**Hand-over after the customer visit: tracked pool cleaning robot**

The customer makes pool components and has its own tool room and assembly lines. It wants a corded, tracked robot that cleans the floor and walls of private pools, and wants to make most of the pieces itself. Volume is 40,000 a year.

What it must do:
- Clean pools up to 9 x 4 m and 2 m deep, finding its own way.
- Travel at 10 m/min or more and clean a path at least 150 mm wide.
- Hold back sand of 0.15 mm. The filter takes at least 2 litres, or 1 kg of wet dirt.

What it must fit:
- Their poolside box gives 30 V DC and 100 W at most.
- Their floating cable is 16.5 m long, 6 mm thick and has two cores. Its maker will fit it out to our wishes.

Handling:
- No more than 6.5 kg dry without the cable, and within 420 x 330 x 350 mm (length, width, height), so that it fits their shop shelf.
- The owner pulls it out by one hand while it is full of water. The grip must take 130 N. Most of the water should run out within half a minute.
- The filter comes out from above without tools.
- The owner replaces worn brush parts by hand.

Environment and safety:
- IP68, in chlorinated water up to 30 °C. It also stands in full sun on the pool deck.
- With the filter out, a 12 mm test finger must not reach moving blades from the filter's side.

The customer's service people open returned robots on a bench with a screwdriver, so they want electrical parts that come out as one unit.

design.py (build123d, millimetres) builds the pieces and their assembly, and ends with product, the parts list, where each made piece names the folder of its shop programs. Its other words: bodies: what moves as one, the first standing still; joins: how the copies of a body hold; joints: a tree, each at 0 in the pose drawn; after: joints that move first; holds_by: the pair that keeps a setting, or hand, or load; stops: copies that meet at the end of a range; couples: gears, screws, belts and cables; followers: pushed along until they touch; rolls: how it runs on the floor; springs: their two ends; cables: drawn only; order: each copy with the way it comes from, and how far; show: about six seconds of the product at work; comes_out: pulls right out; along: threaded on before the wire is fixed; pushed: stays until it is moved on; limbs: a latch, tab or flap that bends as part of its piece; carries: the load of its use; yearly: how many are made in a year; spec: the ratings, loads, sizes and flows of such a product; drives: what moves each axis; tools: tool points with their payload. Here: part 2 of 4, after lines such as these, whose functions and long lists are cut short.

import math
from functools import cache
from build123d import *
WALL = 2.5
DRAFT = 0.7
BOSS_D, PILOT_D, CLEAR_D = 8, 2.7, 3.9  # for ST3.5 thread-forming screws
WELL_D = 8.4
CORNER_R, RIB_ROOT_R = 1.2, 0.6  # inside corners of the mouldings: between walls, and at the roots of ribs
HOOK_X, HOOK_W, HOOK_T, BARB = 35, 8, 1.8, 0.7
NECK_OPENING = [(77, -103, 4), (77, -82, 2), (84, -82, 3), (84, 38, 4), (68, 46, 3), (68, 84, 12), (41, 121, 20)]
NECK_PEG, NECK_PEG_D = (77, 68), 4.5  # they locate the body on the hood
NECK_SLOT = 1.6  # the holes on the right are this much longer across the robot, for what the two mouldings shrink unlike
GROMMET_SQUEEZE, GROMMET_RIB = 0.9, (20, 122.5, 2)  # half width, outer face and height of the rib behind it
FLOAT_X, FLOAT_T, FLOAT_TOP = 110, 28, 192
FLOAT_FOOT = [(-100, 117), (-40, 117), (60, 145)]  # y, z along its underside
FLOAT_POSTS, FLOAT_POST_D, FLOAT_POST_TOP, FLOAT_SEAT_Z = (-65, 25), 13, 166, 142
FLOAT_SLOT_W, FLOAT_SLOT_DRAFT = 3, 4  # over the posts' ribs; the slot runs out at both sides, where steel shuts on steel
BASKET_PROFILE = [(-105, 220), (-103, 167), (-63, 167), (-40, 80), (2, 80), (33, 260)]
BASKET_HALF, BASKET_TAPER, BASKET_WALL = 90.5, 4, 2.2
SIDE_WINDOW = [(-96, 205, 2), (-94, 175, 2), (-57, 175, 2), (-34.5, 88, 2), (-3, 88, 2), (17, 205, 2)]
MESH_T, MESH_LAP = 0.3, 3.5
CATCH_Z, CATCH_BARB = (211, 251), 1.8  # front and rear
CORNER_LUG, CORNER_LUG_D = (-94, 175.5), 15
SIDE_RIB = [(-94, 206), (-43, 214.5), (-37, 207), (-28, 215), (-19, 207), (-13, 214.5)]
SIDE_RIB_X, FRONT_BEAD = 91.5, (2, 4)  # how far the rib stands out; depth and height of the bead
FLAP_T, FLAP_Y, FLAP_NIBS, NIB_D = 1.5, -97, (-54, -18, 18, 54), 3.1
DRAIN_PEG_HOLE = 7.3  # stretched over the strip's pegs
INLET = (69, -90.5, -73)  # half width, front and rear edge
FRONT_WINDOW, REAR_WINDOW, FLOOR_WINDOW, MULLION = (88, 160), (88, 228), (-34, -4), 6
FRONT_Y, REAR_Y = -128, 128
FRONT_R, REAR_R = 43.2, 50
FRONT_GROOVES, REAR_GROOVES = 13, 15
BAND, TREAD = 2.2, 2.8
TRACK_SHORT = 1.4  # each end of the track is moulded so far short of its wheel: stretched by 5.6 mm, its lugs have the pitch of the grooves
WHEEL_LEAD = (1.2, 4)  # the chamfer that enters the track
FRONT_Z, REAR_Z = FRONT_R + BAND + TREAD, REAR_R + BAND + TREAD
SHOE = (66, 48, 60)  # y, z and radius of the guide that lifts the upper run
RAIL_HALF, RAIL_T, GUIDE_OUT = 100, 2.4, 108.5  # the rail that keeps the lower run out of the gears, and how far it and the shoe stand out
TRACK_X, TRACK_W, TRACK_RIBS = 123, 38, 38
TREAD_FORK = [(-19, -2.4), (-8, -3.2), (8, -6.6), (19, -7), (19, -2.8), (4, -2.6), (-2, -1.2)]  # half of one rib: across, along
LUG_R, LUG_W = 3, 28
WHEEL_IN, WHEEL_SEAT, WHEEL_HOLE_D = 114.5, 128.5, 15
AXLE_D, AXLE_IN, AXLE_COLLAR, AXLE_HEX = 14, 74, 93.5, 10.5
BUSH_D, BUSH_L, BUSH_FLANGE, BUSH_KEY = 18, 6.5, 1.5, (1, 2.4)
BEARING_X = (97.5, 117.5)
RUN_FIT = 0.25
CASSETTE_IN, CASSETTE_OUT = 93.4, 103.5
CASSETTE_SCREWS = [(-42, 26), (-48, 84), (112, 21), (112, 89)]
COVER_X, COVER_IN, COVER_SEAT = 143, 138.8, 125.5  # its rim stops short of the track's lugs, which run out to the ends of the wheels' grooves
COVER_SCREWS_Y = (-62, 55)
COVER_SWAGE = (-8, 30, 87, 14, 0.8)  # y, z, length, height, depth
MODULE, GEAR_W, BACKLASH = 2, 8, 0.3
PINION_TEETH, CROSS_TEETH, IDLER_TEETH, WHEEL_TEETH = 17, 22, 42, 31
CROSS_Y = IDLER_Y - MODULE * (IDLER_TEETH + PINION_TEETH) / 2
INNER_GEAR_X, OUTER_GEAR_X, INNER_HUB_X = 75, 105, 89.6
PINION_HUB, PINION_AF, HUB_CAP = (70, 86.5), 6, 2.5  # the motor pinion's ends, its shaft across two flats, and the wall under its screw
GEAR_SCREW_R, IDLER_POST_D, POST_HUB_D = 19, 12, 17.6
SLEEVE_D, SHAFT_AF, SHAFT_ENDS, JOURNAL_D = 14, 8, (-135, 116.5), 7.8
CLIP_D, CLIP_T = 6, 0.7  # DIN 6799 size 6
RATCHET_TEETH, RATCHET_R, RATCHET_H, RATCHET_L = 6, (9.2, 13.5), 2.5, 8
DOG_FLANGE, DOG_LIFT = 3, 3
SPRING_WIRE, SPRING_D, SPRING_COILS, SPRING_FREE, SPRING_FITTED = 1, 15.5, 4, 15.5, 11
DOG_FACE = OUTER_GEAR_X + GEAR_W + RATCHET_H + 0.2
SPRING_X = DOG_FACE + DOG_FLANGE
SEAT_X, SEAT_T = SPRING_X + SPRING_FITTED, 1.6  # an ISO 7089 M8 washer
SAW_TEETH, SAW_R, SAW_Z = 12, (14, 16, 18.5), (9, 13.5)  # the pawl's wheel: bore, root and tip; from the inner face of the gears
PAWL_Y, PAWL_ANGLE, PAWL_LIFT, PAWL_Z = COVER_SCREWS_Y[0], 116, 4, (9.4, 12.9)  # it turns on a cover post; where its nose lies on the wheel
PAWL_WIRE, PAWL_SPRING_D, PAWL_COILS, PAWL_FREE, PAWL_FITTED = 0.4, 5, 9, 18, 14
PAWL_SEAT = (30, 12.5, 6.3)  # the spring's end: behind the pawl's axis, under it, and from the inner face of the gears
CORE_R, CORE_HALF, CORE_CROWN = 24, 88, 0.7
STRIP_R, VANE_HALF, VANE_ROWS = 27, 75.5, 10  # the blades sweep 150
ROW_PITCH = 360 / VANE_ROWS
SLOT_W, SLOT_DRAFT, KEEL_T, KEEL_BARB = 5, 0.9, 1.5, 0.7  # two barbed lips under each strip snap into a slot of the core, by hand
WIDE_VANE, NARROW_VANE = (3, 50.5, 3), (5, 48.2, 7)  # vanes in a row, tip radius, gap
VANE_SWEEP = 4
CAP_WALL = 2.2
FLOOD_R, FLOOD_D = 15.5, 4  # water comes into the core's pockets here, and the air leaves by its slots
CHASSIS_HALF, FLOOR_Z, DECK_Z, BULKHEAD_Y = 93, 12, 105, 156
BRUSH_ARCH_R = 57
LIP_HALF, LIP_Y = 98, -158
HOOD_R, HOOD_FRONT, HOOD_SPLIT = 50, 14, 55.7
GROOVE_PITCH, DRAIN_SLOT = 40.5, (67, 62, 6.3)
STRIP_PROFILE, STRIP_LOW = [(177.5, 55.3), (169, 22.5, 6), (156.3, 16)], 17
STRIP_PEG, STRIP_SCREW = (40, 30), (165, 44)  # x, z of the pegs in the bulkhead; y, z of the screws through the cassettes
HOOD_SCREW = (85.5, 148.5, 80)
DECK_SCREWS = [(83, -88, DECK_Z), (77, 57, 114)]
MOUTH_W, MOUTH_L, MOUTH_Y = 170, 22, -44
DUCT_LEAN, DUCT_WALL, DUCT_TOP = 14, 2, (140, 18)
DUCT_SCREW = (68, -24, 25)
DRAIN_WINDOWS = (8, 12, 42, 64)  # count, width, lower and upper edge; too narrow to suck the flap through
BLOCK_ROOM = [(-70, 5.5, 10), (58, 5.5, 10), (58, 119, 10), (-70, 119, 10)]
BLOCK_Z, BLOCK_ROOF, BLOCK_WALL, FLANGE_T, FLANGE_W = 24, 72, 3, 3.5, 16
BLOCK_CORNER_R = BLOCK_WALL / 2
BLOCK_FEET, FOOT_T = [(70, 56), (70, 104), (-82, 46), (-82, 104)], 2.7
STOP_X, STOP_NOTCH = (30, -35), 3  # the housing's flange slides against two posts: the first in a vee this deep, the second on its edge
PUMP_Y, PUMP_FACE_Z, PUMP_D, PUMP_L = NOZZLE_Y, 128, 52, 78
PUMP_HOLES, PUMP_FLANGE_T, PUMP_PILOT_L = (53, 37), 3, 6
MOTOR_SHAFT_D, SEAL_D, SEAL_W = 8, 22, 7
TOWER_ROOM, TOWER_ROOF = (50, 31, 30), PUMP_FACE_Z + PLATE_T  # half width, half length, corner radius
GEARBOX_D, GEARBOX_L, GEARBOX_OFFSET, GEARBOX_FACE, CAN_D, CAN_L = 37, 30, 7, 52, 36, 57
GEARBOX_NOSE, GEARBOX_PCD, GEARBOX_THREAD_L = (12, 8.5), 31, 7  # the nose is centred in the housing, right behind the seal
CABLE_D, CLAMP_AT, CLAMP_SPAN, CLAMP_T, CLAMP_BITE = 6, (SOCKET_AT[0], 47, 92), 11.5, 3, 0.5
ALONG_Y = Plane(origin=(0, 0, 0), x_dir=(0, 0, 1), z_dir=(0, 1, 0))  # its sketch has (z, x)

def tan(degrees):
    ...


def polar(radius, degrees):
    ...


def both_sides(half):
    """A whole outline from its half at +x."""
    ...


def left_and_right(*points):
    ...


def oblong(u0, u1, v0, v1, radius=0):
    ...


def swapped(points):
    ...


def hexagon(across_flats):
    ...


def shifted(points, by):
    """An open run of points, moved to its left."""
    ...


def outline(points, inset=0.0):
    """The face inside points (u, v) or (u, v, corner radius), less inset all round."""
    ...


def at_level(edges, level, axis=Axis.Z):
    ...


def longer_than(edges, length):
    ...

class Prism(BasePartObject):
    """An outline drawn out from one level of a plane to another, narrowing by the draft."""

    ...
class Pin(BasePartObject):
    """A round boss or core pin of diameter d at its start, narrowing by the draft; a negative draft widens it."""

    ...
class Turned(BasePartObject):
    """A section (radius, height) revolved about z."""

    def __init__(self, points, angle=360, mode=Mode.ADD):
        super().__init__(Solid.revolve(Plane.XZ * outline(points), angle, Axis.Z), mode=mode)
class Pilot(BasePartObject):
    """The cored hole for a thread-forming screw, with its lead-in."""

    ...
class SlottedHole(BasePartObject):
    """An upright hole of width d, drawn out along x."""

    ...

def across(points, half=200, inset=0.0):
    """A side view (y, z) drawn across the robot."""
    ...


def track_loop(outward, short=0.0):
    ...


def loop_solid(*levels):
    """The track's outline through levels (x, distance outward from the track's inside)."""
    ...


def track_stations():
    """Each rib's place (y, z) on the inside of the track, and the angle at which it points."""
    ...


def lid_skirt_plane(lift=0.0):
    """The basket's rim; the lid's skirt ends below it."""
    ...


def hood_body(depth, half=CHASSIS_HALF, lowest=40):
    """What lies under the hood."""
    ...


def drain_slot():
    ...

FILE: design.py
def make_hood():
    x, y, z = DECK_SCREWS[1]
    with BuildPart() as bosses:
        for at in left_and_right(HOOD_SCREW):
            Pin(BOSS_D - 0.4, at[2], DECK_Z, at, -DRAFT)
        for at in left_and_right((x, y)):
            Pin(BOSS_D - 0.4, z - 13, z, at, -DRAFT)
        add(hood_body(WALL / 2), mode=Mode.INTERSECT)
    with BuildPart() as hood:
        Prism(oblong(-100, 100, HOOD_FRONT, 200), HOOD_SPLIT, 130)
        add(hood_body(0), mode=Mode.INTERSECT)
        add(hood_body(WALL, 100), mode=Mode.SUBTRACT)
        Prism(both_sides(NECK_OPENING), 95, 125, mode=Mode.SUBTRACT)
        add(bosses.part)
        locating, clocking = left_and_right(NECK_PEG)
        Pin(NECK_PEG_D + 0.2, z - 4, z + 1, locating, 0, mode=Mode.SUBTRACT)
        SlottedHole(NECK_PEG_D + 0.2, NECK_SLOT, z - 4, z + 1, clocking)
        half, face, height = GROMMET_RIB
        Prism(oblong(-half, half, NECK_OPENING[-1][1], face), DECK_Z - 1, DECK_Z + height)
        Prism(drain_slot(), 165, 185, plane=ALONG_Y, mode=Mode.SUBTRACT)
        centre = Vector(REAR_Y, REAR_Z) - Vector(*polar(11.2, 48))
        for k in range(-2, 3):
            groove = Plane((k * GROOVE_PITCH, centre.X, centre.Y), x_dir=(0, *polar(1, 22)), z_dir=(1, 0, 0))
            add(groove * Solid.revolve(Plane.XZ * Pos(62, 0) * Face(Wire.make_circle(1.8)), 52, Axis.Z), mode=Mode.SUBTRACT)
        for at in left_and_right(HOOD_SCREW):
            Pilot(at[2], at[2] + 17, at)
        for at in left_and_right((x, y)):
            Pilot(z, z - 14, at)
    return hood.part


def strip_body(depth, half=CHASSIS_HALF):
    top, knee, foot = STRIP_PROFILE
    longer = lambda a, b: (2 * a[0] - b[0], 2 * a[1] - b[1])
    return across([longer(top, knee), knee, longer(foot, knee), (130, 8), (130, 90)], half, depth)


def make_rear_strip():
    (x, z), (screw_y, screw_z) = STRIP_PEG, STRIP_SCREW
    face, tip, seat = BULKHEAD_Y + FLAP_T - 0.2, BULKHEAD_Y - 4, CASSETTE_OUT - WALL
    with BuildPart() as ribs:  # the rib that clamps the drain flap, its pegs, and a lug at each end
        Prism(oblong(z - 0.7, z + 0.7, -72, 72), face, 180, -DRAFT, plane=ALONG_Y)
        for side in (1, -1):
            Pin(BOSS_D - 0.5, tip, 180, (z, side * x), -DRAFT, ALONG_Y)
            Prism(oblong(screw_z - 7, screw_z + 7, side * (CHASSIS_HALF - 2.2), side * (CHASSIS_HALF - 0.3)), screw_y - 6, 180, -DRAFT, plane=ALONG_Y)
        add(strip_body(WALL / 2), mode=Mode.INTERSECT)
    with BuildPart() as strip:
        Prism(oblong(-100, 100, STRIP_PROFILE[2][0], 190), STRIP_LOW, STRIP_PROFILE[0][1])
        add(strip_body(0), mode=Mode.INTERSECT)
        add(strip_body(WALL, 100), mode=Mode.SUBTRACT)
        add(ribs.part)
        for side in (1, -1):
            Prism([(171.5, 46), (174, 46), (175.5, 54), (174.5, 61), (171.5, 61)], side * x - 0.8, side * x + 0.8, plane=Plane.YZ)
            Pin(BOSS_D - 3.6, tip, tip + 15, (z, side * x), plane=ALONG_Y, mode=Mode.SUBTRACT)
            Pin(BOSS_D - 0.2, side * seat, side * (CHASSIS_HALF - 1), STRIP_SCREW, -DRAFT, Plane.YZ)
            Pilot(side * seat, side * (CHASSIS_HALF - 4), STRIP_SCREW, plane=Plane.YZ)
    return strip.part


@cache
def cover_skin(depth):
    with BuildPart() as skin:
        add(loop_solid((COVER_IN - 1 - depth, -0.3 - depth), (COVER_X - 1.5 - depth, -0.4 - depth), (COVER_X - depth, -1.6 - depth)))
        Prism(oblong(-113, 92, 9.5, 120), COVER_IN - 5, COVER_X + 1, DRAFT, depth, Plane.YZ, Mode.INTERSECT)
        for y, z, r in ((FRONT_Y, FRONT_Z, FRONT_R), (REAR_Y, REAR_Z, REAR_R)):
            r += 1 + depth
            relief = Turned([(0, COVER_IN - 6), (r, COVER_IN - 6), (r + 0.2, COVER_X - 2 - depth), (r + 9, COVER_X + 1 - depth), (0, COVER_X + 1 - depth)], mode=Mode.PRIVATE)
            add(Plane.YZ * Pos(y, z) * relief, mode=Mode.SUBTRACT)
        y, z, length, height, dent = COVER_SWAGE
        r, end = height**2 / (8 * dent), 0.6 * length
        with BuildSketch(Plane((COVER_X - depth - dent + r, y, z))):  # a spindle dents the face
            with BuildLine():
                belly = ThreePointArc((1.44 * dent - r, -end), (-r, 0), (1.44 * dent - r, end))
                Polyline(belly @ 1, (0, end), (0, -end), belly @ 0)
            make_face()
        revolve(axis=Axis((COVER_X - depth - dent + r, y, z), (0, 1, 0)), mode=Mode.SUBTRACT)
    return skin.part


def make_left_cover():
    with BuildPart() as cover:
        add(cover_skin(0))
        add(cover_skin(WALL), mode=Mode.SUBTRACT)
        split(bisect_by=Plane.YZ.offset(COVER_IN))
        for y in COVER_SCREWS_Y:
            Pin(13.6, COVER_SEAT, COVER_X - 1, (y, REAR_Z), -DRAFT, Plane.YZ)
            fillet(cover.edges(Select.NEW), RIB_ROOT_R)
            Pin(7.8, COVER_SEAT + WALL, COVER_X + 1, (y, REAR_Z), -DRAFT, Plane.YZ, Mode.SUBTRACT)
            Pin(CLEAR_D, COVER_SEAT - 1, COVER_X, (y, REAR_Z), 0, Plane.YZ, Mode.SUBTRACT)
    return cover.part


def make_right_cover():
    with BuildPart() as cover:
        add(mirror(make_left_cover(), Plane.YZ, mode=Mode.PRIVATE))
    return cover.part


# Running gear


@cache
def tread_rib(radius):
    """One forked rib, on a straight run (radius 0) or bent round a wheel."""
    half, top = TRACK_W / 2 - 0.15, BAND + TREAD
    section = both_sides([(half, 1), (half, top - 1.5), (half - 4, top)])
    with BuildPart() as rib:
        with BuildSketch():
            with BuildLine():
                for side in (1, -1):
                    run = [(u, side * v) for u, v in TREAD_FORK]
                    Spline(run[:4])
                    Line(run[3], run[4])
                Line(TREAD_FORK[0], (TREAD_FORK[0][0], -TREAD_FORK[0][1]))
                Spline([*TREAD_FORK[4:], *((u, -v) for u, v in reversed(TREAD_FORK[4:]))])
            make_face()
        extrude(amount=top + 1, both=True)
        if radius:
            axis = Axis((0, 0, -radius), (1, 0, 0))
            add(Solid.revolve(Plane.XZ * outline(section), 60, axis).rotate(axis, -30), mode=Mode.INTERSECT)
        else:
            Prism(section, -10, 10, plane=Plane.XZ, mode=Mode.INTERSECT)
    return rib.part


def make_track():
    with BuildPart() as lug:
        Pin(2 * LUG_R, -LUG_W / 2, LUG_W / 2, draft=0, plane=Plane.YZ)
        split(bisect_by=Plane.XY.offset(0.4), keep=Keep.BOTTOM)
    features = []
    for k, (y, z, angle) in enumerate(track_stations()):
        place = Plane((0, y, z), x_dir=((-1) ** k, 0, 0), z_dir=(0, *polar(1, angle)))
        bend = FRONT_R if y < FRONT_Y + TRACK_SHORT else REAR_R if y > REAR_Y - TRACK_SHORT else 0
        features += [place * tread_rib(bend), place * lug.part]
    with BuildPart() as track:
        with BuildSketch(Plane.YZ):
            add(Face(track_loop(BAND, TRACK_SHORT), [track_loop(0, TRACK_SHORT)]))
        extrude(amount=TRACK_W / 2, both=True)
        add(features)
    return track.part


def wheel_body(radius, depth):
    """The wheel's face and drum about z, with z = 0 on the axle's end."""
    low, rim, hole = WHEEL_IN - WHEEL_SEAT - depth, TRACK_X + TRACK_W / 2 - WHEEL_SEAT - depth, WHEEL_HOLE_D / 2 + depth
    radius -= 1.15 * depth
    lead, lead_l = WHEEL_LEAD
    edge = [(radius - 0.3 + 0.22 * depth, low)] if depth else [(radius - 0.3 - lead, low), (radius - 0.25, low + lead_l)]
    with BuildPart() as body:
        with BuildSketch(Plane.XZ):
            with BuildLine():
                face = Spline((radius - 1.2, rim + 0.8), (0.7 * radius, rim + 2.5), (21, rim + 2.9), (14 + depth / 2, rim + 1.6), (hole + 1, rim))
                Polyline(face @ 1, (hole + 0.2, rim - 1), (hole, WALL - depth), (0, WALL - depth), (0, low), *edge, (radius, rim - 0.8), face @ 0)
            make_face()
        revolve(axis=Axis.Z)
    return body.part


def wheel(radius, grooves, gear_bosses):
    low, groove_end = WHEEL_IN - WHEEL_SEAT, LUG_W / 2 + 1 + TRACK_X - WHEEL_SEAT
    hub_end = BEARING_X[1] + BUSH_FLANGE + 0.3 - WHEEL_SEAT
    with BuildPart() as inside:  # hub, ribs and the backs of the grooves
        Pin(17, hub_end, 1, draft=-DRAFT)
        with PolarLocations(0, 6):
            Prism(oblong(7, radius + 2, -0.55, 0.55), -7, 18, -0.6)
        with PolarLocations(radius, grooves):
            Pin(2 * LUG_R + 4.6, low, 18, draft=-DRAFT)
        if gear_bosses:
            with PolarLocations(GEAR_SCREW_R, 3):
                Pin(BOSS_D - 1, OUTER_GEAR_X + GEAR_W - WHEEL_SEAT, 18, draft=-DRAFT)
        add(wheel_body(radius, 1.6), mode=Mode.INTERSECT)
    with BuildPart() as made:
        add(wheel_body(radius, 0))
        add(wheel_body(radius, WALL), mode=Mode.SUBTRACT)
        add(inside.part)
        with PolarLocations(radius, grooves):
            Pin(2 * LUG_R + 1.2, low - 1, groove_end, mode=Mode.SUBTRACT)
            Pin(2 * LUG_R + 2.6, low, low + 3, draft=15, mode=Mode.SUBTRACT)  # lead-in for the lugs
        Prism(hexagon(AXLE_HEX + 0.05), 0, low, -0.6, mode=Mode.SUBTRACT)
        Pin(AXLE_HEX + 2.5, hub_end, hub_end + 2.5, draft=30, mode=Mode.SUBTRACT)
        Pin(CLEAR_D, -1, WALL + 1, draft=0, mode=Mode.SUBTRACT)
        if gear_bosses:
            with PolarLocations(GEAR_SCREW_R, 3):
                Pilot(OUTER_GEAR_X + GEAR_W - WHEEL_SEAT, 12)
    return made.part


def make_front_wheel():
    return wheel(FRONT_R, FRONT_GROOVES, False)


def make_rear_wheel():
    return wheel(REAR_R, REAR_GROOVES, True)


def make_left_cassette():
    web = CASSETTE_OUT - WALL
    with BuildPart() as shoe:  # the track's inner edge rides on it
        Pin(2 * SHOE[2] - 0.2, web + 1, GUIDE_OUT, SHOE, plane=Plane.YZ)
        Pin(2 * (SHOE[2] - WALL), web, GUIDE_OUT + 1, SHOE, -DRAFT, Plane.YZ, Mode.SUBTRACT)
        split(bisect_by=Plane.XY.offset(SHOE[1] + SHOE[2] - 6))
    with BuildPart() as cassette:
        add(loop_solid((CASSETTE_IN, 0.2), (CASSETTE_IN + 1, 1), (CASSETTE_OUT - 1.3, 1.2), (CASSETTE_OUT, 0.2)))
        add(loop_solid((CASSETTE_IN - 1, -1.2), (web, -1.4)), mode=Mode.SUBTRACT)
        fillet(at_level(cassette.edges(), web, Axis.X), CORNER_R)
        add(shoe.part)
        sole = BAND + TREAD + 0.4  # rail, ribs
        rail = [(-RAIL_HALF - 8, sole + 2), (-RAIL_HALF, sole), (RAIL_HALF, sole), (RAIL_HALF + 8, sole + 2)]
        Prism([*rail, *shifted(rail, RAIL_T)[::-1]], CASSETTE_OUT - 0.5, GUIDE_OUT, DRAFT, plane=Plane.YZ)
        for z in (38, 70):
            Prism(oblong(FRONT_Y - 30, REAR_Y + 38, z - 0.8, z + 0.8), web + 1, CASSETTE_IN + 3, DRAFT, plane=Plane.YZ)
        for at in ((FRONT_Y, FRONT_Z), (REAR_Y, REAR_Z)):
            Pin(BUSH_D + 8, CASSETTE_IN, web, at, DRAFT, Plane.YZ, Mode.SUBTRACT)
            for end in BEARING_X:
                Pin(BUSH_D + 5.4, web + 1, end, at, plane=Plane.YZ)
            fillet(at_level(cassette.edges(Select.NEW), CASSETTE_OUT, Axis.X), CORNER_R)
            for end, inward in zip(BEARING_X, (1, -1)):
                floor, (height, width) = end + inward * (BUSH_L + 0.3), BUSH_KEY
                Pin(BUSH_D, end, floor, at, 0, Plane.YZ, Mode.SUBTRACT)
                keyway = oblong(at[0], at[0] + BUSH_D / 2 + height + 0.1, at[1] - width / 2 - 0.15, at[1] + width / 2 + 0.15)
                Prism(keyway, end, floor, 0.5, plane=Plane.YZ, mode=Mode.SUBTRACT)
            Pin(BUSH_D - 0.8, *BEARING_X[::-1], at, 2, Plane.YZ, Mode.SUBTRACT)
        Pin(SLEEVE_D + 5, web + 1, CASSETTE_IN, (CROSS_Y, REAR_Z), plane=Plane.YZ)
        Pin(SLEEVE_D + 5, web + 1, OUTER_GEAR_X - 0.1, (CROSS_Y, REAR_Z), plane=Plane.YZ)
        Pin(SLEEVE_D + RUN_FIT, OUTER_GEAR_X, CASSETTE_IN - 1, (CROSS_Y, REAR_Z), 0.5, Plane.YZ, Mode.SUBTRACT)
        for y in COVER_SCREWS_Y:  # the idler runs on one post, and on the right the pawl on the other
            Pin(IDLER_POST_D + 6, web + 1, OUTER_GEAR_X - 0.3, (y, REAR_Z), plane=Plane.YZ)
            Pin(IDLER_POST_D, CASSETTE_OUT - 0.1, COVER_SEAT - 11, (y, REAR_Z), 0.5, Plane.YZ)
            Pin(BOSS_D + 0.4, COVER_SEAT - 12, COVER_SEAT, (y, REAR_Z), plane=Plane.YZ)
            Pin(IDLER_POST_D - 4.6, web - 1, COVER_SEAT - 13.5, (y, REAR_Z), plane=Plane.YZ, mode=Mode.SUBTRACT)
            Pilot(COVER_SEAT, COVER_SEAT - 11.5, (y, REAR_Z), plane=Plane.YZ)
        for at in [*CASSETTE_SCREWS, STRIP_SCREW]:  # sockets that locate it on the bosses of chassis and rear strip
            Pin(BOSS_D + 4, web + 1, web - 2.5, at, plane=Plane.YZ)
            Pin(BOSS_D + 0.1, web, web - 3, at, -3, Plane.YZ, Mode.SUBTRACT)
            Pin(CLEAR_D, web - 1, CASSETTE_OUT + 1, at, 0, Plane.YZ, Mode.SUBTRACT)
    return cassette.part


def pawl_plane():
    """On the pawl's axis and the inner face of the gears; x runs rearward, y down and z outward."""
    return Plane((-OUTER_GEAR_X, PAWL_Y, REAR_Z), x_dir=(0, 1, 0), z_dir=(-1, 0, 0))


def make_right_cassette():
    (u, v, w), half, foot = PAWL_SEAT, PAWL_SPRING_D / 2 + 0.5, CASSETTE_OUT - OUTER_GEAR_X - 0.5
    mouth, floor = v + (u + half + 1.6) * tan(PAWL_LIFT), v + PAWL_FITTED
    with BuildPart() as channel:  # for the pawl's spring; its mouth stops the pawl
        Prism(oblong(u - half - 1.6, u + half + 1.6, mouth, floor + 1.6), foot, PAWL_Z[0] - 0.4, 0.5, -0.1, pawl_plane())
        Prism(oblong(u - half, u + half, v, floor), PAWL_Z[0], foot, 0.5, -0.03, pawl_plane(), Mode.SUBTRACT)
        Prism(oblong(u - 0.8, u + 0.8, mouth, floor + 1), foot, w - PAWL_SPRING_D / 2 - 0.2, 0.5, plane=pawl_plane())
    with BuildPart() as cassette:
        add([mirror(make_left_cassette(), Plane.YZ, mode=Mode.PRIVATE), channel.part])
    return cassette.part


def vane_section(tip):
    """It curves the way that the brush turns."""
    root = STRIP_R - 1.5
    front, back = ([(root, side * 1.1 - VANE_SWEEP), ((root + tip) / 2, side * 0.9 - VANE_SWEEP), (tip, side * 0.7)] for side in (1, -1))
    return Face(Wire([Edge.make_three_point_arc(*front), Edge.make_line(front[2], back[2]), Edge.make_three_point_arc(*back), Edge.make_line(back[0], front[0])]))


def core_bore(z):
    """The radius inside the brush core's wall."""
    return CORE_R - 2.8 + (z - WALL / 2) / (CORE_HALF - WALL / 2)


def keel_section(z, side):
    """One lip: it lies against the side of its slot, and its barb under the core's wall."""
    neck, ledge = SLOT_W / 2 + abs(z) * tan(SLOT_DRAFT) - 0.05, core_bore(abs(z)) - 0.4
    back = neck - KEEL_T
    lip = [(CORE_R + 1, neck), (ledge, neck), (ledge, neck + KEEL_BARB), (ledge - 0.5, neck + KEEL_BARB), (ledge - 2.4, back + 0.8), (ledge - 2.4, back), (CORE_R + 1, back)]
    return Pos(0, 0, z) * Rot(0, 0, -ROW_PITCH / 2) * outline([(u, side * v) for u, v in lip])


def make_vane_strip():
    """A tenth of the brush: a row of narrow vanes with their tips on +x, and a row of wide ones behind it."""
    with BuildPart() as strip:
        with Locations(Rot(0, 0, 0.2 - ROW_PITCH)):
            Turned(oblong(CORE_R, STRIP_R, -VANE_HALF, VANE_HALF), ROW_PITCH - 0.4)
        for (count, tip, gap), angle in ((WIDE_VANE, -ROW_PITCH / 2), (NARROW_VANE, 0)):
            width = (2 * VANE_HALF - 1 - (count - 1) * gap) / count
            for k in range(count):
                add(Solid.extrude(Pos(0, 0, 0.5 - VANE_HALF + k * (width + gap)) * Rot(0, 0, angle) * vane_section(tip), (0, 0, width)))
        for end in (1, -1):
            for side in (1, -1):
                loft([keel_section(end * z, side) for z in (WALL, VANE_HALF - 1)], ruled=True)
        pitch = (2 * VANE_HALF - 1 + NARROW_VANE[2]) / NARROW_VANE[0]
        for k in range(4):  # holes at the roots of the slits
            Pin(2.8, CORE_R - 1, STRIP_R + 1, (1 - VANE_SWEEP, (k - 1.5) * pitch), 0, Plane.YZ, Mode.SUBTRACT)
    return strip.part

def make_brush_cap():
    """z = 0 on the end of the brush core. Its slotted spigot takes the core's ribs, its lip binds the core's staves, and the axle's collar keeps it on."""
    spigot, bore, collar = CORE_R - 1.9, 9.1, AXLE_COLLAR - 0.2 - CORE_HALF
    with BuildPart() as cap:
        Turned([(spigot, 0), (spigot - 0.15, -8), (spigot - 1.8, -8), (spigot - 2, 0)])
        with PolarLocations(0, VANE_ROWS, ROW_PITCH / 2):
            Prism(oblong(CORE_R - 6, CORE_R, -0.9, 0.9), 0, -9, -DRAFT, mode=Mode.SUBTRACT)
        Turned([(bore, 0), (CORE_R - 0.2, 0), (CORE_R, -5), (CORE_R + 1.4, -5), (CORE_R + 1.6, CAP_WALL), (bore + 2, CAP_WALL), (bore + 1.9, collar), (bore - 0.1, collar)])
        with PolarLocations(FLOOD_R, VANE_ROWS):
            Pin(FLOOD_D, -1, CAP_WALL + 1, draft=0, mode=Mode.SUBTRACT)
    return cap.part


def make_brush_core():
    end, hub_end = CORE_HALF, AXLE_COLLAR - 0.5
    with BuildPart() as core:
        Turned([(0, -hub_end), (8.8, -hub_end), (8.9, -end), (CORE_R - 0.3, -end), (CORE_R + CORE_CROWN, 0), (CORE_R - 0.3, end), (8.9, end), (8.8, hub_end), (0, hub_end)])
        for side in (1, -1):
            Turned([(8.9, side * end), (core_bore(end), side * end), (core_bore(WALL / 2), side * WALL / 2), (9.9, side * WALL / 2)], mode=Mode.SUBTRACT)
            with PolarLocations(0, VANE_ROWS // 2, ROW_PITCH / 2):
                Prism(oblong(7, CORE_R - 0.2, -1.45, 1.45), 0, side * (end - 2), 0.6)
            fillet([*longer_than(core.edges(Select.NEW), end / 2), *at_level(core.edges(), side * WALL / 2)], RIB_ROOT_R)
            with PolarLocations(0, VANE_ROWS):
                Prism(oblong(CORE_R - 4, CORE_R + 2, -SLOT_W / 2, SLOT_W / 2), side * WALL / 2, side * (end + 1), -SLOT_DRAFT, mode=Mode.SUBTRACT)
        with Locations(Rot(0, 0, -ROW_PITCH / 2)):  # a slit that floods the bore
            Prism(oblong(4, 11, -1.8, 1.8), -AXLE_IN, -hub_end - 1, -DRAFT, mode=Mode.SUBTRACT)
        for side in (1, -1):
            Pin(AXLE_D + 0.15, side * (AXLE_IN + 7.5), side * hub_end, draft=-DRAFT, mode=Mode.SUBTRACT)
        Prism(hexagon(AXLE_HEX + 0.1), AXLE_IN - 1, AXLE_IN + 8, -DRAFT, mode=Mode.SUBTRACT)  # the left axle drives, the right one only carries
        Pin(AXLE_HEX, AXLE_IN, 35 + WALL, draft=0.6, mode=Mode.SUBTRACT)
        Pin(AXLE_D - 0.2, -AXLE_IN - 8, 35, draft=0.6, mode=Mode.SUBTRACT)
    return core.part


def axle(stub):
    """z = 0 on the inner face of its collar; the stub carries the brush."""
    tip, journal_end, inner = WHEEL_SEAT - AXLE_COLLAR, BEARING_X[1] + BUSH_FLANGE + 0.3 - AXLE_COLLAR, (AXLE_IN - AXLE_COLLAR) * stub
    collar, r = BEARING_X[0] - BUSH_FLANGE - 0.2 - AXLE_COLLAR, AXLE_D / 2
    start = [(0, inner + 8), (r - 0.5, inner + 8), (r, inner + 8.5), (r, 0)] if stub else [(0, 0)]
    with BuildPart() as made:
        Turned([*start, (r + 3, 0), (r + 3, collar), (r, collar), (r, journal_end - 0.5), (r - 0.5, journal_end), (0, journal_end)])
        Prism(hexagon(AXLE_HEX), inner, tip)
        chamfer([*made.faces().sort_by(Axis.Z)[0].edges(), *made.faces().sort_by(Axis.Z)[-1].edges()], 0.5)
        Pin(7.4, inner - 1, tip - 14, draft=0.5, mode=Mode.SUBTRACT)
        Pilot(tip, tip - 11.5)
    return made.part


def make_front_axle():
    return axle(True)


def make_rear_axle():
    return axle(False)


def make_bush():
    """Crush ribs centre it in its seat and a key stops it turning; the axle's collar or the wheel's hub shuts it in."""
    bore, r, (height, width) = (AXLE_D + RUN_FIT) / 2, BUSH_D / 2 - 0.15, BUSH_KEY
    with BuildPart() as bush:
        Turned([(bore, -BUSH_L), (r - 0.4, -BUSH_L), (r, 0.8 - BUSH_L), (r, 0), (r + 2, 0), (r + 2, BUSH_FLANGE), (bore + 0.4, BUSH_FLANGE), (bore, BUSH_FLANGE - 0.4)])
        Prism(oblong(r - 0.5, r + height, -width / 2, width / 2), 0, 1 - BUSH_L, DRAFT)
        with PolarLocations(BUSH_D / 2 - 0.8, 6, 30):
            Pin(1.66, 0, 1 - BUSH_L, draft=0.5)
    return bush.part


# Gears


def root_radius(teeth):
    return MODULE * (teeth / 2 - 1.25)


class Teeth(BasePartObject):
    """An involute spur gear of 20 degrees from z = 0 to GEAR_W, with a tooth on +x."""

    def __init__(self, teeth):
        pitch, root = MODULE * teeth / 2, root_radius(teeth)
        base, tip = pitch * math.cos(math.radians(20)), pitch + MODULE
        involute = lambda r: math.sqrt(max(r * r / base**2 - 1, 0)) - math.acos(min(base / r, 1))
        half = lambda r: math.degrees((math.pi * MODULE - BACKLASH) / (4 * pitch) + involute(pitch) - involute(r))
        foot = max(base, root)
        flank = [foot, (foot + tip) / 2, tip]
        edges = []
        for k in range(teeth):
            at = lambda r, side, tooth=k: polar(r, 360 * tooth / teeth + side * half(r))
            edges += [Edge.make_three_point_arc(*(at(r, -1) for r in flank)), Edge.make_line(at(tip, -1), at(tip, 1)), Edge.make_three_point_arc(*(at(r, 1) for r in reversed(flank)))]
            gap = [at(foot, 1), *([at(root, 1), at(root, -1, k + 1)] if root < foot else []), at(foot, -1, k + 1)]
            edges += [Edge.make_line(a, b) for a, b in zip(gap, gap[1:])]
        super().__init__(Solid.extrude(Face(Wire(edges)), (0, 0, GEAR_W)))


class Relief(BasePartObject):
    """Cores a gear out between its hub and its rim, from one face down to the web."""

    def __init__(self, hub_r, teeth, face, web):
        rim = root_radius(teeth) - 2.8
        super().__init__(Turned([(hub_r, face), (rim, face), (rim - 0.1, web), (hub_r + 0.1, web)], mode=Mode.PRIVATE), mode=Mode.SUBTRACT)


def flatted(d, across_flat):
    """The section of a shaft with one flat."""
    flat = across_flat - d / 2
    reach = math.sqrt(d * d / 4 - flat * flat)
    return Face(Wire([Edge.make_three_point_arc((flat, reach), (-d / 2, 0), (flat, -reach)), Edge.make_line((flat, -reach), (flat, reach))]))


def two_flats(d, across_flats):
    return Face(Wire.make_circle(d / 2)) & outline(oblong(-across_flats / 2, across_flats / 2, -d, d))


def make_motor_pinion():
    inner, outer = (x - INNER_GEAR_X for x in PINION_HUB)
    with BuildPart() as pinion:
        Teeth(PINION_TEETH)
        Relief(7, PINION_TEETH, GEAR_W, 3)
        Pin(14, 0, inner)
        Pin(13.9, GEAR_W, outer)
        seat = [Pos(0, 0, z) * two_flats(MOTOR_SHAFT_D + play, PINION_AF + play) for z, play in ((inner, 0.35), (outer - HUB_CAP, 0.1))]
        loft(seat, ruled=True, mode=Mode.SUBTRACT)
        Pin(3.3, 0, outer + 1, draft=0, mode=Mode.SUBTRACT)
    return pinion.part


def make_cross_gear():
    """Its hub ends just short of the chassis' wall, which stops the cross shaft that way."""
    hub_end = INNER_HUB_X - INNER_GEAR_X
    with BuildPart() as gear:
        Teeth(CROSS_TEETH)
        Relief(8.3, CROSS_TEETH, GEAR_W, 3)
        Pin(16.6, GEAR_W, hub_end)
        Prism(hexagon(SHAFT_AF + 0.1), 0, hub_end, -0.5, mode=Mode.SUBTRACT)
    return gear.part


def make_left_pinion():
    inner = INNER_HUB_X + 0.3 - OUTER_GEAR_X
    with BuildPart() as pinion:
        Teeth(PINION_TEETH)
        Relief(7.2, PINION_TEETH, GEAR_W, 3)
        Pin(SLEEVE_D, 0, inner, draft=0.5)
        chamfer(pinion.faces().sort_by(Axis.Z)[0].edges(), 0.5)
        Prism(hexagon(SHAFT_AF + 0.1), GEAR_W, inner, -0.5, mode=Mode.SUBTRACT)
    return pinion.part


class Ratchet(BasePartObject):
    """A ring of saw teeth on z = level, with their steep faces counter-clockwise; the mating ring is the same, turned over."""

    def __init__(self, level, rotation=(0, 0, 0)):
        section = [(0, -0.5), (0, RATCHET_H), (-1, RATCHET_H), (-RATCHET_L, 0), (-RATCHET_L, -0.5)]
        with BuildPart(mode=Mode.PRIVATE) as ring:
            with PolarLocations(0, RATCHET_TEETH):
                Prism(section, *RATCHET_R, plane=Plane.YZ)
            Pin(2 * RATCHET_R[1] - 0.2, -1, RATCHET_H + 1, draft=0, mode=Mode.INTERSECT)
        super().__init__(Pos(0, 0, level) * Rot(*rotation) * ring.part)


def make_clutch_pinion():
    """Its teeth stand 1 further out than the idler's, and carry the pawl's wheel clear of them."""
    (bore, root, tip), (low, high), pitch = SAW_R, SAW_Z, 360 / SAW_TEETH
    face = PAWL_ANGLE - 2 + CROSS_TURN
    saw = [corner for k in range(SAW_TEETH) for corner in (polar(tip, face + k * pitch), polar(root, face + k * pitch))]
    with BuildPart() as pinion:
        with Locations((0, 0, low - GEAR_W)):
            Teeth(PINION_TEETH)
        Relief(9.4, PINION_TEETH, low - GEAR_W, GEAR_W - 3)
        Pin(18.8, low - GEAR_W, 0, draft=0)
        Prism(saw, low, high, 0.5)
        Pin(2 * bore, GEAR_W, high + 1, draft=-DRAFT, mode=Mode.SUBTRACT)
        Ratchet(GEAR_W)
        Pin(SLEEVE_D + 0.55, 0, GEAR_W, draft=0.5, mode=Mode.SUBTRACT)
    return pinion.part


def make_clutch_dog():
    """Slides on the hexagon against its spring. Its sleeve is the shaft's journal in the cassette, and the pinion runs on it."""
    face, back, hub_end, inner = (x - OUTER_GEAR_X for x in (DOG_FACE, SPRING_X, SEAT_X - DOG_LIFT, INNER_HUB_X))
    with BuildPart() as dog:
        Pin(SLEEVE_D + 0.15, GEAR_W + 1, inner, draft=0.5)
        chamfer(dog.faces().sort_by(Axis.Z)[0].edges(), 0.5)
        Pin(2 * RATCHET_R[0] - 1, GEAR_W + 0.1, face, draft=0)
        Pin(2 * RATCHET_R[1], face, back, draft=0)
        Pin(SPRING_D - 2 * (SPRING_WIRE + RIB_ROOT_R), back, hub_end)  # the round at its root centres the spring
        fillet(at_level(dog.edges(), back).sort_by(SortBy.RADIUS)[0], RIB_ROOT_R)
        Ratchet(face, (180, 0, -1))
        for end in (inner, hub_end):
            Prism(hexagon(SHAFT_AF + RUN_FIT), back, end, -0.5, mode=Mode.SUBTRACT)
    return dog.part


def make_clutch_spring():
    with BuildPart() as spring:
        Turned(oblong(SPRING_D / 2 - SPRING_WIRE, SPRING_D / 2, 0, SPRING_FITTED))
    return spring.part


def post_hub(start):
    """The hub of a piece that turns on a cover post, from z = start out to the cover's boss, and its stepped bore."""
    r, hub_end, step = POST_HUB_D / 2, COVER_SEAT - 0.3 - OUTER_GEAR_X, COVER_SEAT - 10.7 - OUTER_GEAR_X
    with BuildPart() as hub:
        Turned([(0, start), (r, start), (r - 0.1, step + 2), (7, step + 3), (6.9, hub_end), (0, hub_end)])
    with BuildPart() as bore:
        Pin(IDLER_POST_D + RUN_FIT, -0.1, step, draft=0.5)
        Pin(BOSS_D + 0.8, step - 1, hub_end + 1)
    return hub.part, bore.part


def make_idler():
    hub, bore = post_hub(GEAR_W)
    with BuildPart() as idler:
        Teeth(IDLER_TEETH)
        Relief(POST_HUB_D / 2, IDLER_TEETH, GEAR_W, 5.3)
        Relief(POST_HUB_D / 2, IDLER_TEETH, 0, 2.7)
        add(hub)
        add(bore, mode=Mode.SUBTRACT)
    return idler.part


def make_pawl():
    """Its nose lies under the clutch pinion's wheel, which pushes it toward its post and further in when it tries to run back."""
    (low, high), (u, v, _), (_, root, tip) = PAWL_Z, PAWL_SEAT, SAW_R
    nose, heel = (Vector(CROSS_Y - PAWL_Y, 0) + Vector(*polar(r, PAWL_ANGLE)) for r in (root + 0.13, tip + 3))
    knee, cover = nose - Vector(*polar(20, 17)), v + PAWL_FITTED - 2
    hub, bore = post_hub(low)
    with BuildPart() as pawl:
        Pin(POST_HUB_D, low, 0)
        add(hub)
        Prism([(0, -6), (knee.X, knee.Y), (nose.X, nose.Y), (heel.X, heel.Y), (u + 4, heel.Y, 2), (u + 4, cover, 2), (u - 4, cover, 2), (u - 4, heel.Y - 1, 3), (0, 6)], low, high, 0.5)
        Prism(oblong(u - 5, u + 5, v - 2.5, v), low, 0.5, 0.5, -0.03)  # the spring bears on this leg
        add(bore, mode=Mode.SUBTRACT)
    return pawl.part


def make_pawl_spring():
    with BuildPart() as spring:
        Turned(oblong(PAWL_SPRING_D / 2 - PAWL_WIRE, PAWL_SPRING_D / 2, 0, PAWL_FITTED))
    return spring.part


def make_wheel_gear():
    with BuildPart() as gear:
        Teeth(WHEEL_TEETH)
        Pin(MODULE * WHEEL_TEETH + 1, 0, GEAR_W, draft=-45, mode=Mode.INTERSECT)  # lead-in for the idler
        Relief(1, WHEEL_TEETH, 0, GEAR_W - WALL)
        Pin(BUSH_D + 8, -1, GEAR_W + 1, draft=0, mode=Mode.SUBTRACT)
        with PolarLocations(GEAR_SCREW_R, 3):
            Pin(CLEAR_D - 0.2, 0, GEAR_W + 1, draft=0, mode=Mode.SUBTRACT)
    return gear.part


def clip_seats():
    """Where each E-clip on the cross shaft begins: behind the spring's seat, the cross gear and the left pinion."""
    return -SEAT_X - SEAT_T - 0.05 - CLIP_T, INNER_GEAR_X - 0.2 - CLIP_T, OUTER_GEAR_X + GEAR_W + 0.1


def make_cross_shaft():
    """Hexagon bar along z; the spring's seat stands on the round end at -z."""
    (low, high), r = SHAFT_ENDS, JOURNAL_D / 2
    with BuildPart() as shaft:
        Prism(hexagon(SHAFT_AF), low, high)
        Turned([(0, low), (r - 0.5, low), (r, low + 0.5), (r, -SEAT_X), (6, -SEAT_X), (6, high - 2.6), (r - 0.5, high), (0, high)], mode=Mode.INTERSECT)
        for seat in clip_seats():  # grooves for DIN 6799 size 6
            Turned(oblong(CLIP_D / 2, 8, seat - 0.05, seat + CLIP_T + 0.05), mode=Mode.SUBTRACT)
    return shaft.part


# Chassis and suction duct


def brush_arch(depth):
    radius, foot = BRUSH_ARCH_R + depth, FRONT_Y + BRUSH_ARCH_R + depth + 2.4
    arc = [Vector(FRONT_Y, FRONT_Z) + Vector(*polar(radius, angle)) for angle in (0, 45, 90)]
    rest = [arc[2], (-200, arc[2].Y), (-200, 5), (foot, 5), arc[0]]
    return Solid.extrude(Plane.YZ.offset(-110) * Face(Wire([Edge.make_three_point_arc(*arc), *(Edge.make_line(a, b) for a, b in zip(rest, rest[1:]))])), (220, 0, 0))


def tub_room(depth):
    """The inside of the chassis; its outer sides and bulkhead stand square."""
    with BuildPart() as room:
        Prism(oblong(-CHASSIS_HALF, CHASSIS_HALF, -140, BULKHEAD_Y), 125, FLOOR_Z + depth, 0.5 * depth / WALL, 0.85 * depth)
        add(brush_arch(depth), mode=Mode.SUBTRACT)
        if depth == WALL:
            fillet(room.edges().filter_by_position(Axis.Z, FLOOR_Z, DECK_Z + 15), CORNER_R)
    return room.part


def make_chassis():
    floor, under_deck = FLOOR_Z + WALL, DECK_Z - WALL
    mouth = MOUTH_L / 2 / math.cos(math.radians(DUCT_LEAN))
    with BuildPart() as above:
        Prism(oblong(-100, 100, HOOD_FRONT, 170), 50, 130)
        add(hood_body(WALL, 100), mode=Mode.SUBTRACT)
    with BuildPart() as bosses:
        for x, y, z in left_and_right(DECK_SCREWS[0]):
            Pin(BOSS_D - 0.4, z, 80, (x, y), -DRAFT)
        add(brush_arch(WALL / 2), mode=Mode.SUBTRACT)
    with BuildPart() as chassis:
        with BuildSketch(Plane.YZ):
            add(outline([(-130, FLOOR_Z), (BULKHEAD_Y, FLOOR_Z, 2), (BULKHEAD_Y, 114), (HOOD_FRONT, 114), (HOOD_FRONT - 10, DECK_Z), (-130, DECK_Z)]))
        extrude(amount=CHASSIS_HALF, both=True)
        add(brush_arch(0).split(Plane.XY.offset(under_deck), Keep.BOTTOM), mode=Mode.SUBTRACT)
        add(above.part, mode=Mode.SUBTRACT)
        add(tub_room(WALL), mode=Mode.SUBTRACT)
        Prism(oblong(-LIP_HALF, LIP_HALF, LIP_Y, -126, 8), under_deck, DECK_Z)
        with BuildPart():  # the lip's turned-down edge
            Prism(oblong(-LIP_HALF, LIP_HALF, LIP_Y, -126, 8), under_deck, under_deck - 2.5)
            Prism(oblong(-LIP_HALF + 2, LIP_HALF - 2, LIP_Y + 2, -120, 6), under_deck, under_deck - 3, mode=Mode.SUBTRACT)
        add(bosses.part)
        Prism(oblong(-MOUTH_W / 2, MOUTH_W / 2, MOUTH_Y - mouth, MOUTH_Y + mouth, 3), FLOOR_Z - 1, floor + 1, mode=Mode.SUBTRACT)
        Prism(oblong(-60, 60, MOUTH_Y + mouth + 2.4, MOUTH_Y + mouth + 4), floor - 1, floor + 3, DRAFT)
        for y in (20, 70, 120):
            Prism(oblong(-91, 91, y - 0.8, y + 0.8), floor - 1, floor + 2.5, DRAFT)
        for x, y, z in [*left_and_right(DUCT_SCREW), *((*at, BLOCK_Z - BLOCK_WALL) for at in BLOCK_FEET)]:
            Pin(BOSS_D - 0.4, z, floor - 1, (x, y), -DRAFT)
            Pilot(z, FLOOR_Z + 1.2, (x, y))
        for at in block_stops():
            Pin(STOP_D - 0.1, BLOCK_Z + FLANGE_T, floor - 1, at, -DRAFT)
            Pin(STOP_D - 3.8, BLOCK_Z + FLANGE_T, floor, at, mode=Mode.SUBTRACT)
        for x, y, z in left_and_right(DECK_SCREWS[0]):
            Pilot(z, z - 11.3, (x, y))
        for x, y, z in left_and_right(HOOD_SCREW):
            inner, outer = x - math.copysign(7, x), math.copysign(CHASSIS_HALF - 1.2, x)
            Prism([(inner, y - 7, 7), (outer, y - 7), (outer, BULKHEAD_Y - 1.2), (inner, BULKHEAD_Y - 1.2)], z, floor - 1, -0.6)
            fillet(chassis.edges(Select.NEW).filter_by_position(Axis.Z, floor - 1, z - 1), CORNER_R)
            Pin(WELL_D, z - WALL, FLOOR_Z - 1, (x, y), -DRAFT, mode=Mode.SUBTRACT)
            Pin(CLEAR_D, z - 4, z + 1, (x, y), 0, mode=Mode.SUBTRACT)
        for side in (1, -1):
            for at in CASSETTE_SCREWS:
                Pin(BOSS_D - 0.2, side * (CASSETTE_OUT - WALL), side * (CHASSIS_HALF - 1), at, -DRAFT, Plane.YZ)
                Pilot(side * (CASSETTE_OUT - WALL), side * (CHASSIS_HALF - 4), at, plane=Plane.YZ)
            Pin(SLEEVE_D + 0.4, side * (CHASSIS_HALF - 4), side * (CHASSIS_HALF + 1), (CROSS_Y, REAR_Z), 0, Plane.YZ, Mode.SUBTRACT)
            Pin(BOSS_D - 0.2, BULKHEAD_Y - 4, BULKHEAD_Y + 1, (STRIP_PEG[1], side * STRIP_PEG[0]), 0, ALONG_Y, Mode.SUBTRACT)
        for window in drain_windows():
            Prism(window, BULKHEAD_Y - 4, BULKHEAD_Y + 1, plane=ALONG_Y, mode=Mode.SUBTRACT)
    return chassis.part


def drain_windows():
    count, width, low, high = DRAIN_WINDOWS
    return [oblong(low, high, x - width / 2, x + width / 2, 3) for x in ((k - (count - 1) / 2) * (width + 5) for k in range(count))]


def drain_flap_outline():
    """Seen from behind, with the origin between its two holes."""
    return oblong(-71, 71, -9, DRAIN_WINDOWS[3] + 5 - STRIP_PEG[1], 3)


def make_drain_flap():
    with BuildPart() as flap:
        Prism(drain_flap_outline(), 0, FLAP_T)
        with GridLocations(2 * STRIP_PEG[0], 0, 2, 1):
            Pin(DRAIN_PEG_HOLE, -1, FLAP_T + 1, draft=0, mode=Mode.SUBTRACT)
    return flap.part


DUCT_PLACE = Pos(0, MOUTH_Y, FLOOR_Z + WALL) * Rot(DUCT_LEAN, 0, 0)


def duct_level(z):
    """A level plane of the robot in the duct's own frame."""
    return Plane(DUCT_PLACE.inverse() * Pos(0, 0, z))


def duct_body(depth):
    length = (BASKET_PROFILE[1][1] - FLOOR_Z - WALL) / math.cos(math.radians(DUCT_LEAN))
    wires = []
    for z in (-8 - depth, length + 8 + depth):
        width, deep = (a + (b - a) * z / length for a, b in zip((MOUTH_W, MOUTH_L), DUCT_TOP))
        wires.append(Pos(0, 0, z) * outline(oblong(-width / 2, width / 2, -deep / 2, deep / 2, 3), depth - DUCT_WALL).outer_wire())
    return Solid.make_loft(wires, ruled=True)


def duct_ears():
    """The middle of each ear's underside, in the duct's own frame."""
    return [(DUCT_PLACE.inverse() * Pos(*at)).position for at in left_and_right(DUCT_SCREW)]


def make_duct():
    with BuildPart() as ears:
        for at in duct_ears():
            Prism(oblong(at.X - 6, at.X + 6, 8, at.Y + 6, 2), -5, 20)
            Pin(CLEAR_D + 0.9, -6, 21, (at.X, at.Y + 0.3), 0, mode=Mode.SUBTRACT)
        split(bisect_by=duct_level(DUCT_SCREW[2]))
        split(bisect_by=duct_level(DUCT_SCREW[2] + WALL), keep=Keep.BOTTOM)
    with BuildPart() as duct:
        add([duct_body(0), ears.part])
        add(duct_body(DUCT_WALL), mode=Mode.SUBTRACT)
        split(bisect_by=duct_level(FLOOR_Z + WALL))
        split(bisect_by=duct_level(BASKET_PROFILE[1][1]), keep=Keep.BOTTOM)
    return duct.part


# Basket


def basket_half(z):
    return BASKET_HALF - (BASKET_PROFILE[-1][1] - z) * tan(BASKET_TAPER)


def basket_body(depth):
    longer = lambda a, b: (a[0] + (a[0] - b[0]) * (290 - a[1]) / (a[1] - b[1]), 290)
    with BuildPart() as body:
        add(across([longer(*BASKET_PROFILE[:2]), *BASKET_PROFILE[1:-1], longer(*BASKET_PROFILE[:-3:-1])], 100, depth))
        Prism(swapped(both_sides([(basket_half(z), z) for z in (60, 300)])), -130, 60, inset=depth, plane=ALONG_Y, mode=Mode.INTERSECT)
    return body.part


def basket_windows():
    """Each wall's windows as seen square on: the plane that they are drawn in, from and to, and their outlines."""
    floor, edge = BASKET_PROFILE[3][1], 7

    def pair(low, high, half_at):
        return [[(low, side * MULLION / 2, 2), (high, side * MULLION / 2, 2), (high, side * (half_at(high) - edge), 2), (low, side * (half_at(low) - edge), 2)] for side in (1, -1)]

    return {
        "left": (Plane.YZ, 60, 100, [SIDE_WINDOW]),
        "right": (Plane.YZ, -100, -60, [SIDE_WINDOW]),
        "front": (ALONG_Y, -70, -30, pair(*FRONT_WINDOW, basket_half)),
        "rear": (ALONG_Y, -5, 45, pair(*REAR_WINDOW, basket_half)),
        "floor": (Plane.XY, floor - 1, floor + 5, [swapped(window) for window in pair(*FLOOR_WINDOW, lambda y: basket_half(floor))]),
    }


def mesh_plane(wall):
    """Each mesh lies flush in the inner face of its wall, from z = 0 to MESH_T of this plane."""
    if wall in ("left", "right"):
        side = 1 if wall == "left" else -1
        outside = Plane((side * basket_half(0), 0, 0), x_dir=(0, 1, 0), z_dir=(1, 0, -side * tan(BASKET_TAPER)))
        return outside.offset(-BASKET_WALL if side > 0 else BASKET_WALL - MESH_T)
    first = {"front": 2, "floor": 3, "rear": 4}[wall]
    (y0, z0), (y1, z1) = BASKET_PROFILE[first : first + 2]
    return Plane((0, y0, z0), x_dir=(1, 0, 0), z_dir=(0, z1 - z0, y0 - y1)).offset(-BASKET_WALL)


def mesh_outline(wall):
    seen, _, _, windows = basket_windows()[wall]
    corners = windows[0] if len(windows) == 1 else [*windows[0][2:], *windows[1][:1:-1]]
    flat, points = mesh_plane(wall), []
    for u, v, radius in corners:
        start = seen.from_local_coords((u, v, 0))
        on_wall = flat.to_local_coords(start + seen.z_dir * ((flat.origin - start).dot(flat.z_dir) / seen.z_dir.dot(flat.z_dir)))
        points.append((on_wall.X, on_wall.Y, radius + 2))
    return points


def mesh(wall):
    with BuildPart() as panel:
        Prism(mesh_outline(wall), 0, MESH_T, inset=-MESH_LAP)
    return panel.part


def make_side_mesh():
    return mesh("left")


def make_front_mesh():
    return mesh("front")


def make_rear_mesh():
    return mesh("rear")


def make_floor_mesh():
    return mesh("floor")


def make_basket():
    front, rear, step = BASKET_PROFILE[0][0], BASKET_PROFILE[-1][0], BASKET_PROFILE[1][1]
    with BuildPart() as rim:
        Prism(oblong(-BASKET_HALF, BASKET_HALF, front - 0.05, rear + 0.05, 1), 200, 280)
        split(bisect_by=lid_skirt_plane(-WALL))
    with BuildPart() as lugs:
        for side in (1, -1):
            wall = basket_half(CORNER_LUG[1])
            Pin(CORNER_LUG_D, side * (wall - 4), side * (wall + 1.2), CORNER_LUG, plane=Plane.YZ)
            Pin(5, side * wall, side * (wall + 2), CORNER_LUG, plane=Plane.YZ)
        add(basket_body(BASKET_WALL), mode=Mode.SUBTRACT)
    with BuildPart() as basket:
        add([basket_body(0), rim.part])
        for (y, out), z in zip(((front, -1), (rear, 1)), CATCH_Z):  # barbs for the lid's catch tabs
            tip = y + out * CATCH_BARB
            Prism([(y - out * 3, z), (tip, z), (tip, z + 0.8), (y, z + 4.6), (y - out * 2, z + 4.6)], -7.5, 7.5, plane=Plane.YZ)
        for side in (1, -1):
            Prism([*SIDE_RIB, *shifted(SIDE_RIB, 1.6)[::-1]], side * (basket_half(200) - 1), side * SIDE_RIB_X, 0.5, plane=Plane.YZ)
        (deep, high), foot = FRONT_BEAD, BASKET_PROFILE[1][0]
        Prism([(foot + 1, step), (foot - deep, step), (foot - deep, step + high / 2), (foot + 1, step + high + 1)], -basket_half(step) + 1, basket_half(step) - 1, plane=Plane.YZ)
        add(basket_body(BASKET_WALL), mode=Mode.SUBTRACT)
        split(bisect_by=lid_skirt_plane(), keep=Keep.BOTTOM)
        for plane, start, end, windows in basket_windows().values():
            for window in windows:
                Prism(window, start, end, plane=plane, mode=Mode.SUBTRACT)
        add(lugs.part)
        for wall in basket_windows():
            Prism(mesh_outline(wall), -0.2 * (wall != "right"), MESH_T + 0.2 * (wall == "right"), inset=-MESH_LAP, plane=mesh_plane(wall), mode=Mode.SUBTRACT)
        Prism(oblong(-INLET[0], INLET[0], *INLET[1:], 3), step - 1, step + 4, mode=Mode.SUBTRACT)
        for x in FLAP_NIBS:
            Pin(NIB_D, step - 1, step + 4, (x, FLAP_Y), 0, mode=Mode.SUBTRACT)
    return basket.part


def make_check_flap():
    """Buttoned into the basket by barbed nibs; the flow lifts it, and it falls shut when the pump stops."""
    neck = NIB_D / 2
    with BuildPart() as flap:
        Prism(oblong(-INLET[0] - 4, INLET[0] + 4, -3.4, INLET[2] + 4 - FLAP_Y, 2), 0, FLAP_T)
        with Locations(*((x, 0) for x in FLAP_NIBS)):
            Turned([(0, 0), (neck, 0), (neck, -BASKET_WALL), (neck + BARB, -BASKET_WALL), (neck + BARB, -BASKET_WALL - 0.5), (neck - 0.5, -BASKET_WALL - 3), (0, -BASKET_WALL - 3)])
    return flap.part


def under_float():
    """All that lies under the float's foot, and the cores for its posts and their ribs."""
    (front, low), knee, (rear, high) = FLOAT_FOOT
    beyond = (2 * rear - knee[0], 2 * high - knee[1])
    with BuildPart() as room:
        add(across([(front - 50, low), knee, beyond, (beyond[0], low - 50), (front - 50, low - 50)]))
        for y in FLOAT_POSTS:
            Pin(FLOAT_POST_D - 0.6, FLOAT_POST_TOP + 2, low - 1, (0, y), -1)
            Prism(oblong(-FLOAT_T, FLOAT_T, y - FLOAT_SLOT_W / 2, y + FLOAT_SLOT_W / 2), FLOAT_SEAT_Z, low - 1, -FLOAT_SLOT_DRAFT)
    return room.part


def make_float():
    """Pushed onto two posts of the lower shell, down to their ribs."""
    (front, low), _, (rear, _) = FLOAT_FOOT
    with BuildPart() as block:
        Prism(oblong(-FLOAT_T / 2, FLOAT_T / 2, front, rear, 5), low, FLOAT_TOP, 1.2)
        fillet(block.faces().sort_by(Axis.Z)[-1].edges(), 3)
        add(under_float(), mode=Mode.SUBTRACT)
    return block.part


# Motor block and pump


def block_body(depth):
    """The housing's outside, or at BLOCK_WALL the dry room in it."""
    half_x, half_y, radius = TOWER_ROOM
    shoulder = BLOCK_CORNER_R + BLOCK_WALL - depth
    with BuildPart() as body:
        Prism(BLOCK_ROOM, BLOCK_Z - depth / 30, BLOCK_ROOF + BLOCK_WALL - depth, 1, depth - BLOCK_WALL)
        fillet(body.edges().group_by(Axis.Z)[-1], shoulder)
        Prism(oblong(-half_x, half_x, PUMP_Y - half_y, PUMP_Y + half_y, radius), BLOCK_ROOF - 2, TOWER_ROOF + BLOCK_WALL - depth, 1, depth - BLOCK_WALL)
        fillet(body.edges(Select.NEW), BLOCK_CORNER_R + depth)
        fillet(body.edges().group_by(Axis.Z)[-1], shoulder)
    return body.part


GEARBOX_Z = REAR_Z - GEARBOX_OFFSET
CAN_END = GEARBOX_FACE - GEARBOX_L - CAN_L
SIDE_SEAL_X = PINION_HUB[0] - 1.5 - SEAL_W
PUMP_SEALS = [PUMP_PILOT_L + 0.3 + k * SEAL_W for k in range(2)]  # above the motor's face, with grease between them
TOWER_TOP = TOWER_ROOF + BLOCK_WALL
STOP_D = BOSS_D - 0.4


def clamp_screws():
    return [(CLAMP_AT[0] + side * CLAMP_SPAN, CLAMP_AT[1]) for side in (1, -1)]


def pump_holes(y=PUMP_Y):
    return [(i * PUMP_HOLES[0] / 2, y + j * PUMP_HOLES[1] / 2) for i in (1, -1) for j in (1, -1)]


def gearbox_holes(centre=(0, 0)):
    return [(centre[0] + u, centre[1] + v) for u, v in (polar(GEARBOX_PCD / 2, angle) for angle in (30, 150, 210, 330))]


def block_stops():
    edge, r = BLOCK_ROOM[0][1] - FLANGE_W, STOP_D / 2
    return [(STOP_X[0], edge + STOP_NOTCH - r * math.sqrt(2)), (STOP_X[1], edge - r)]
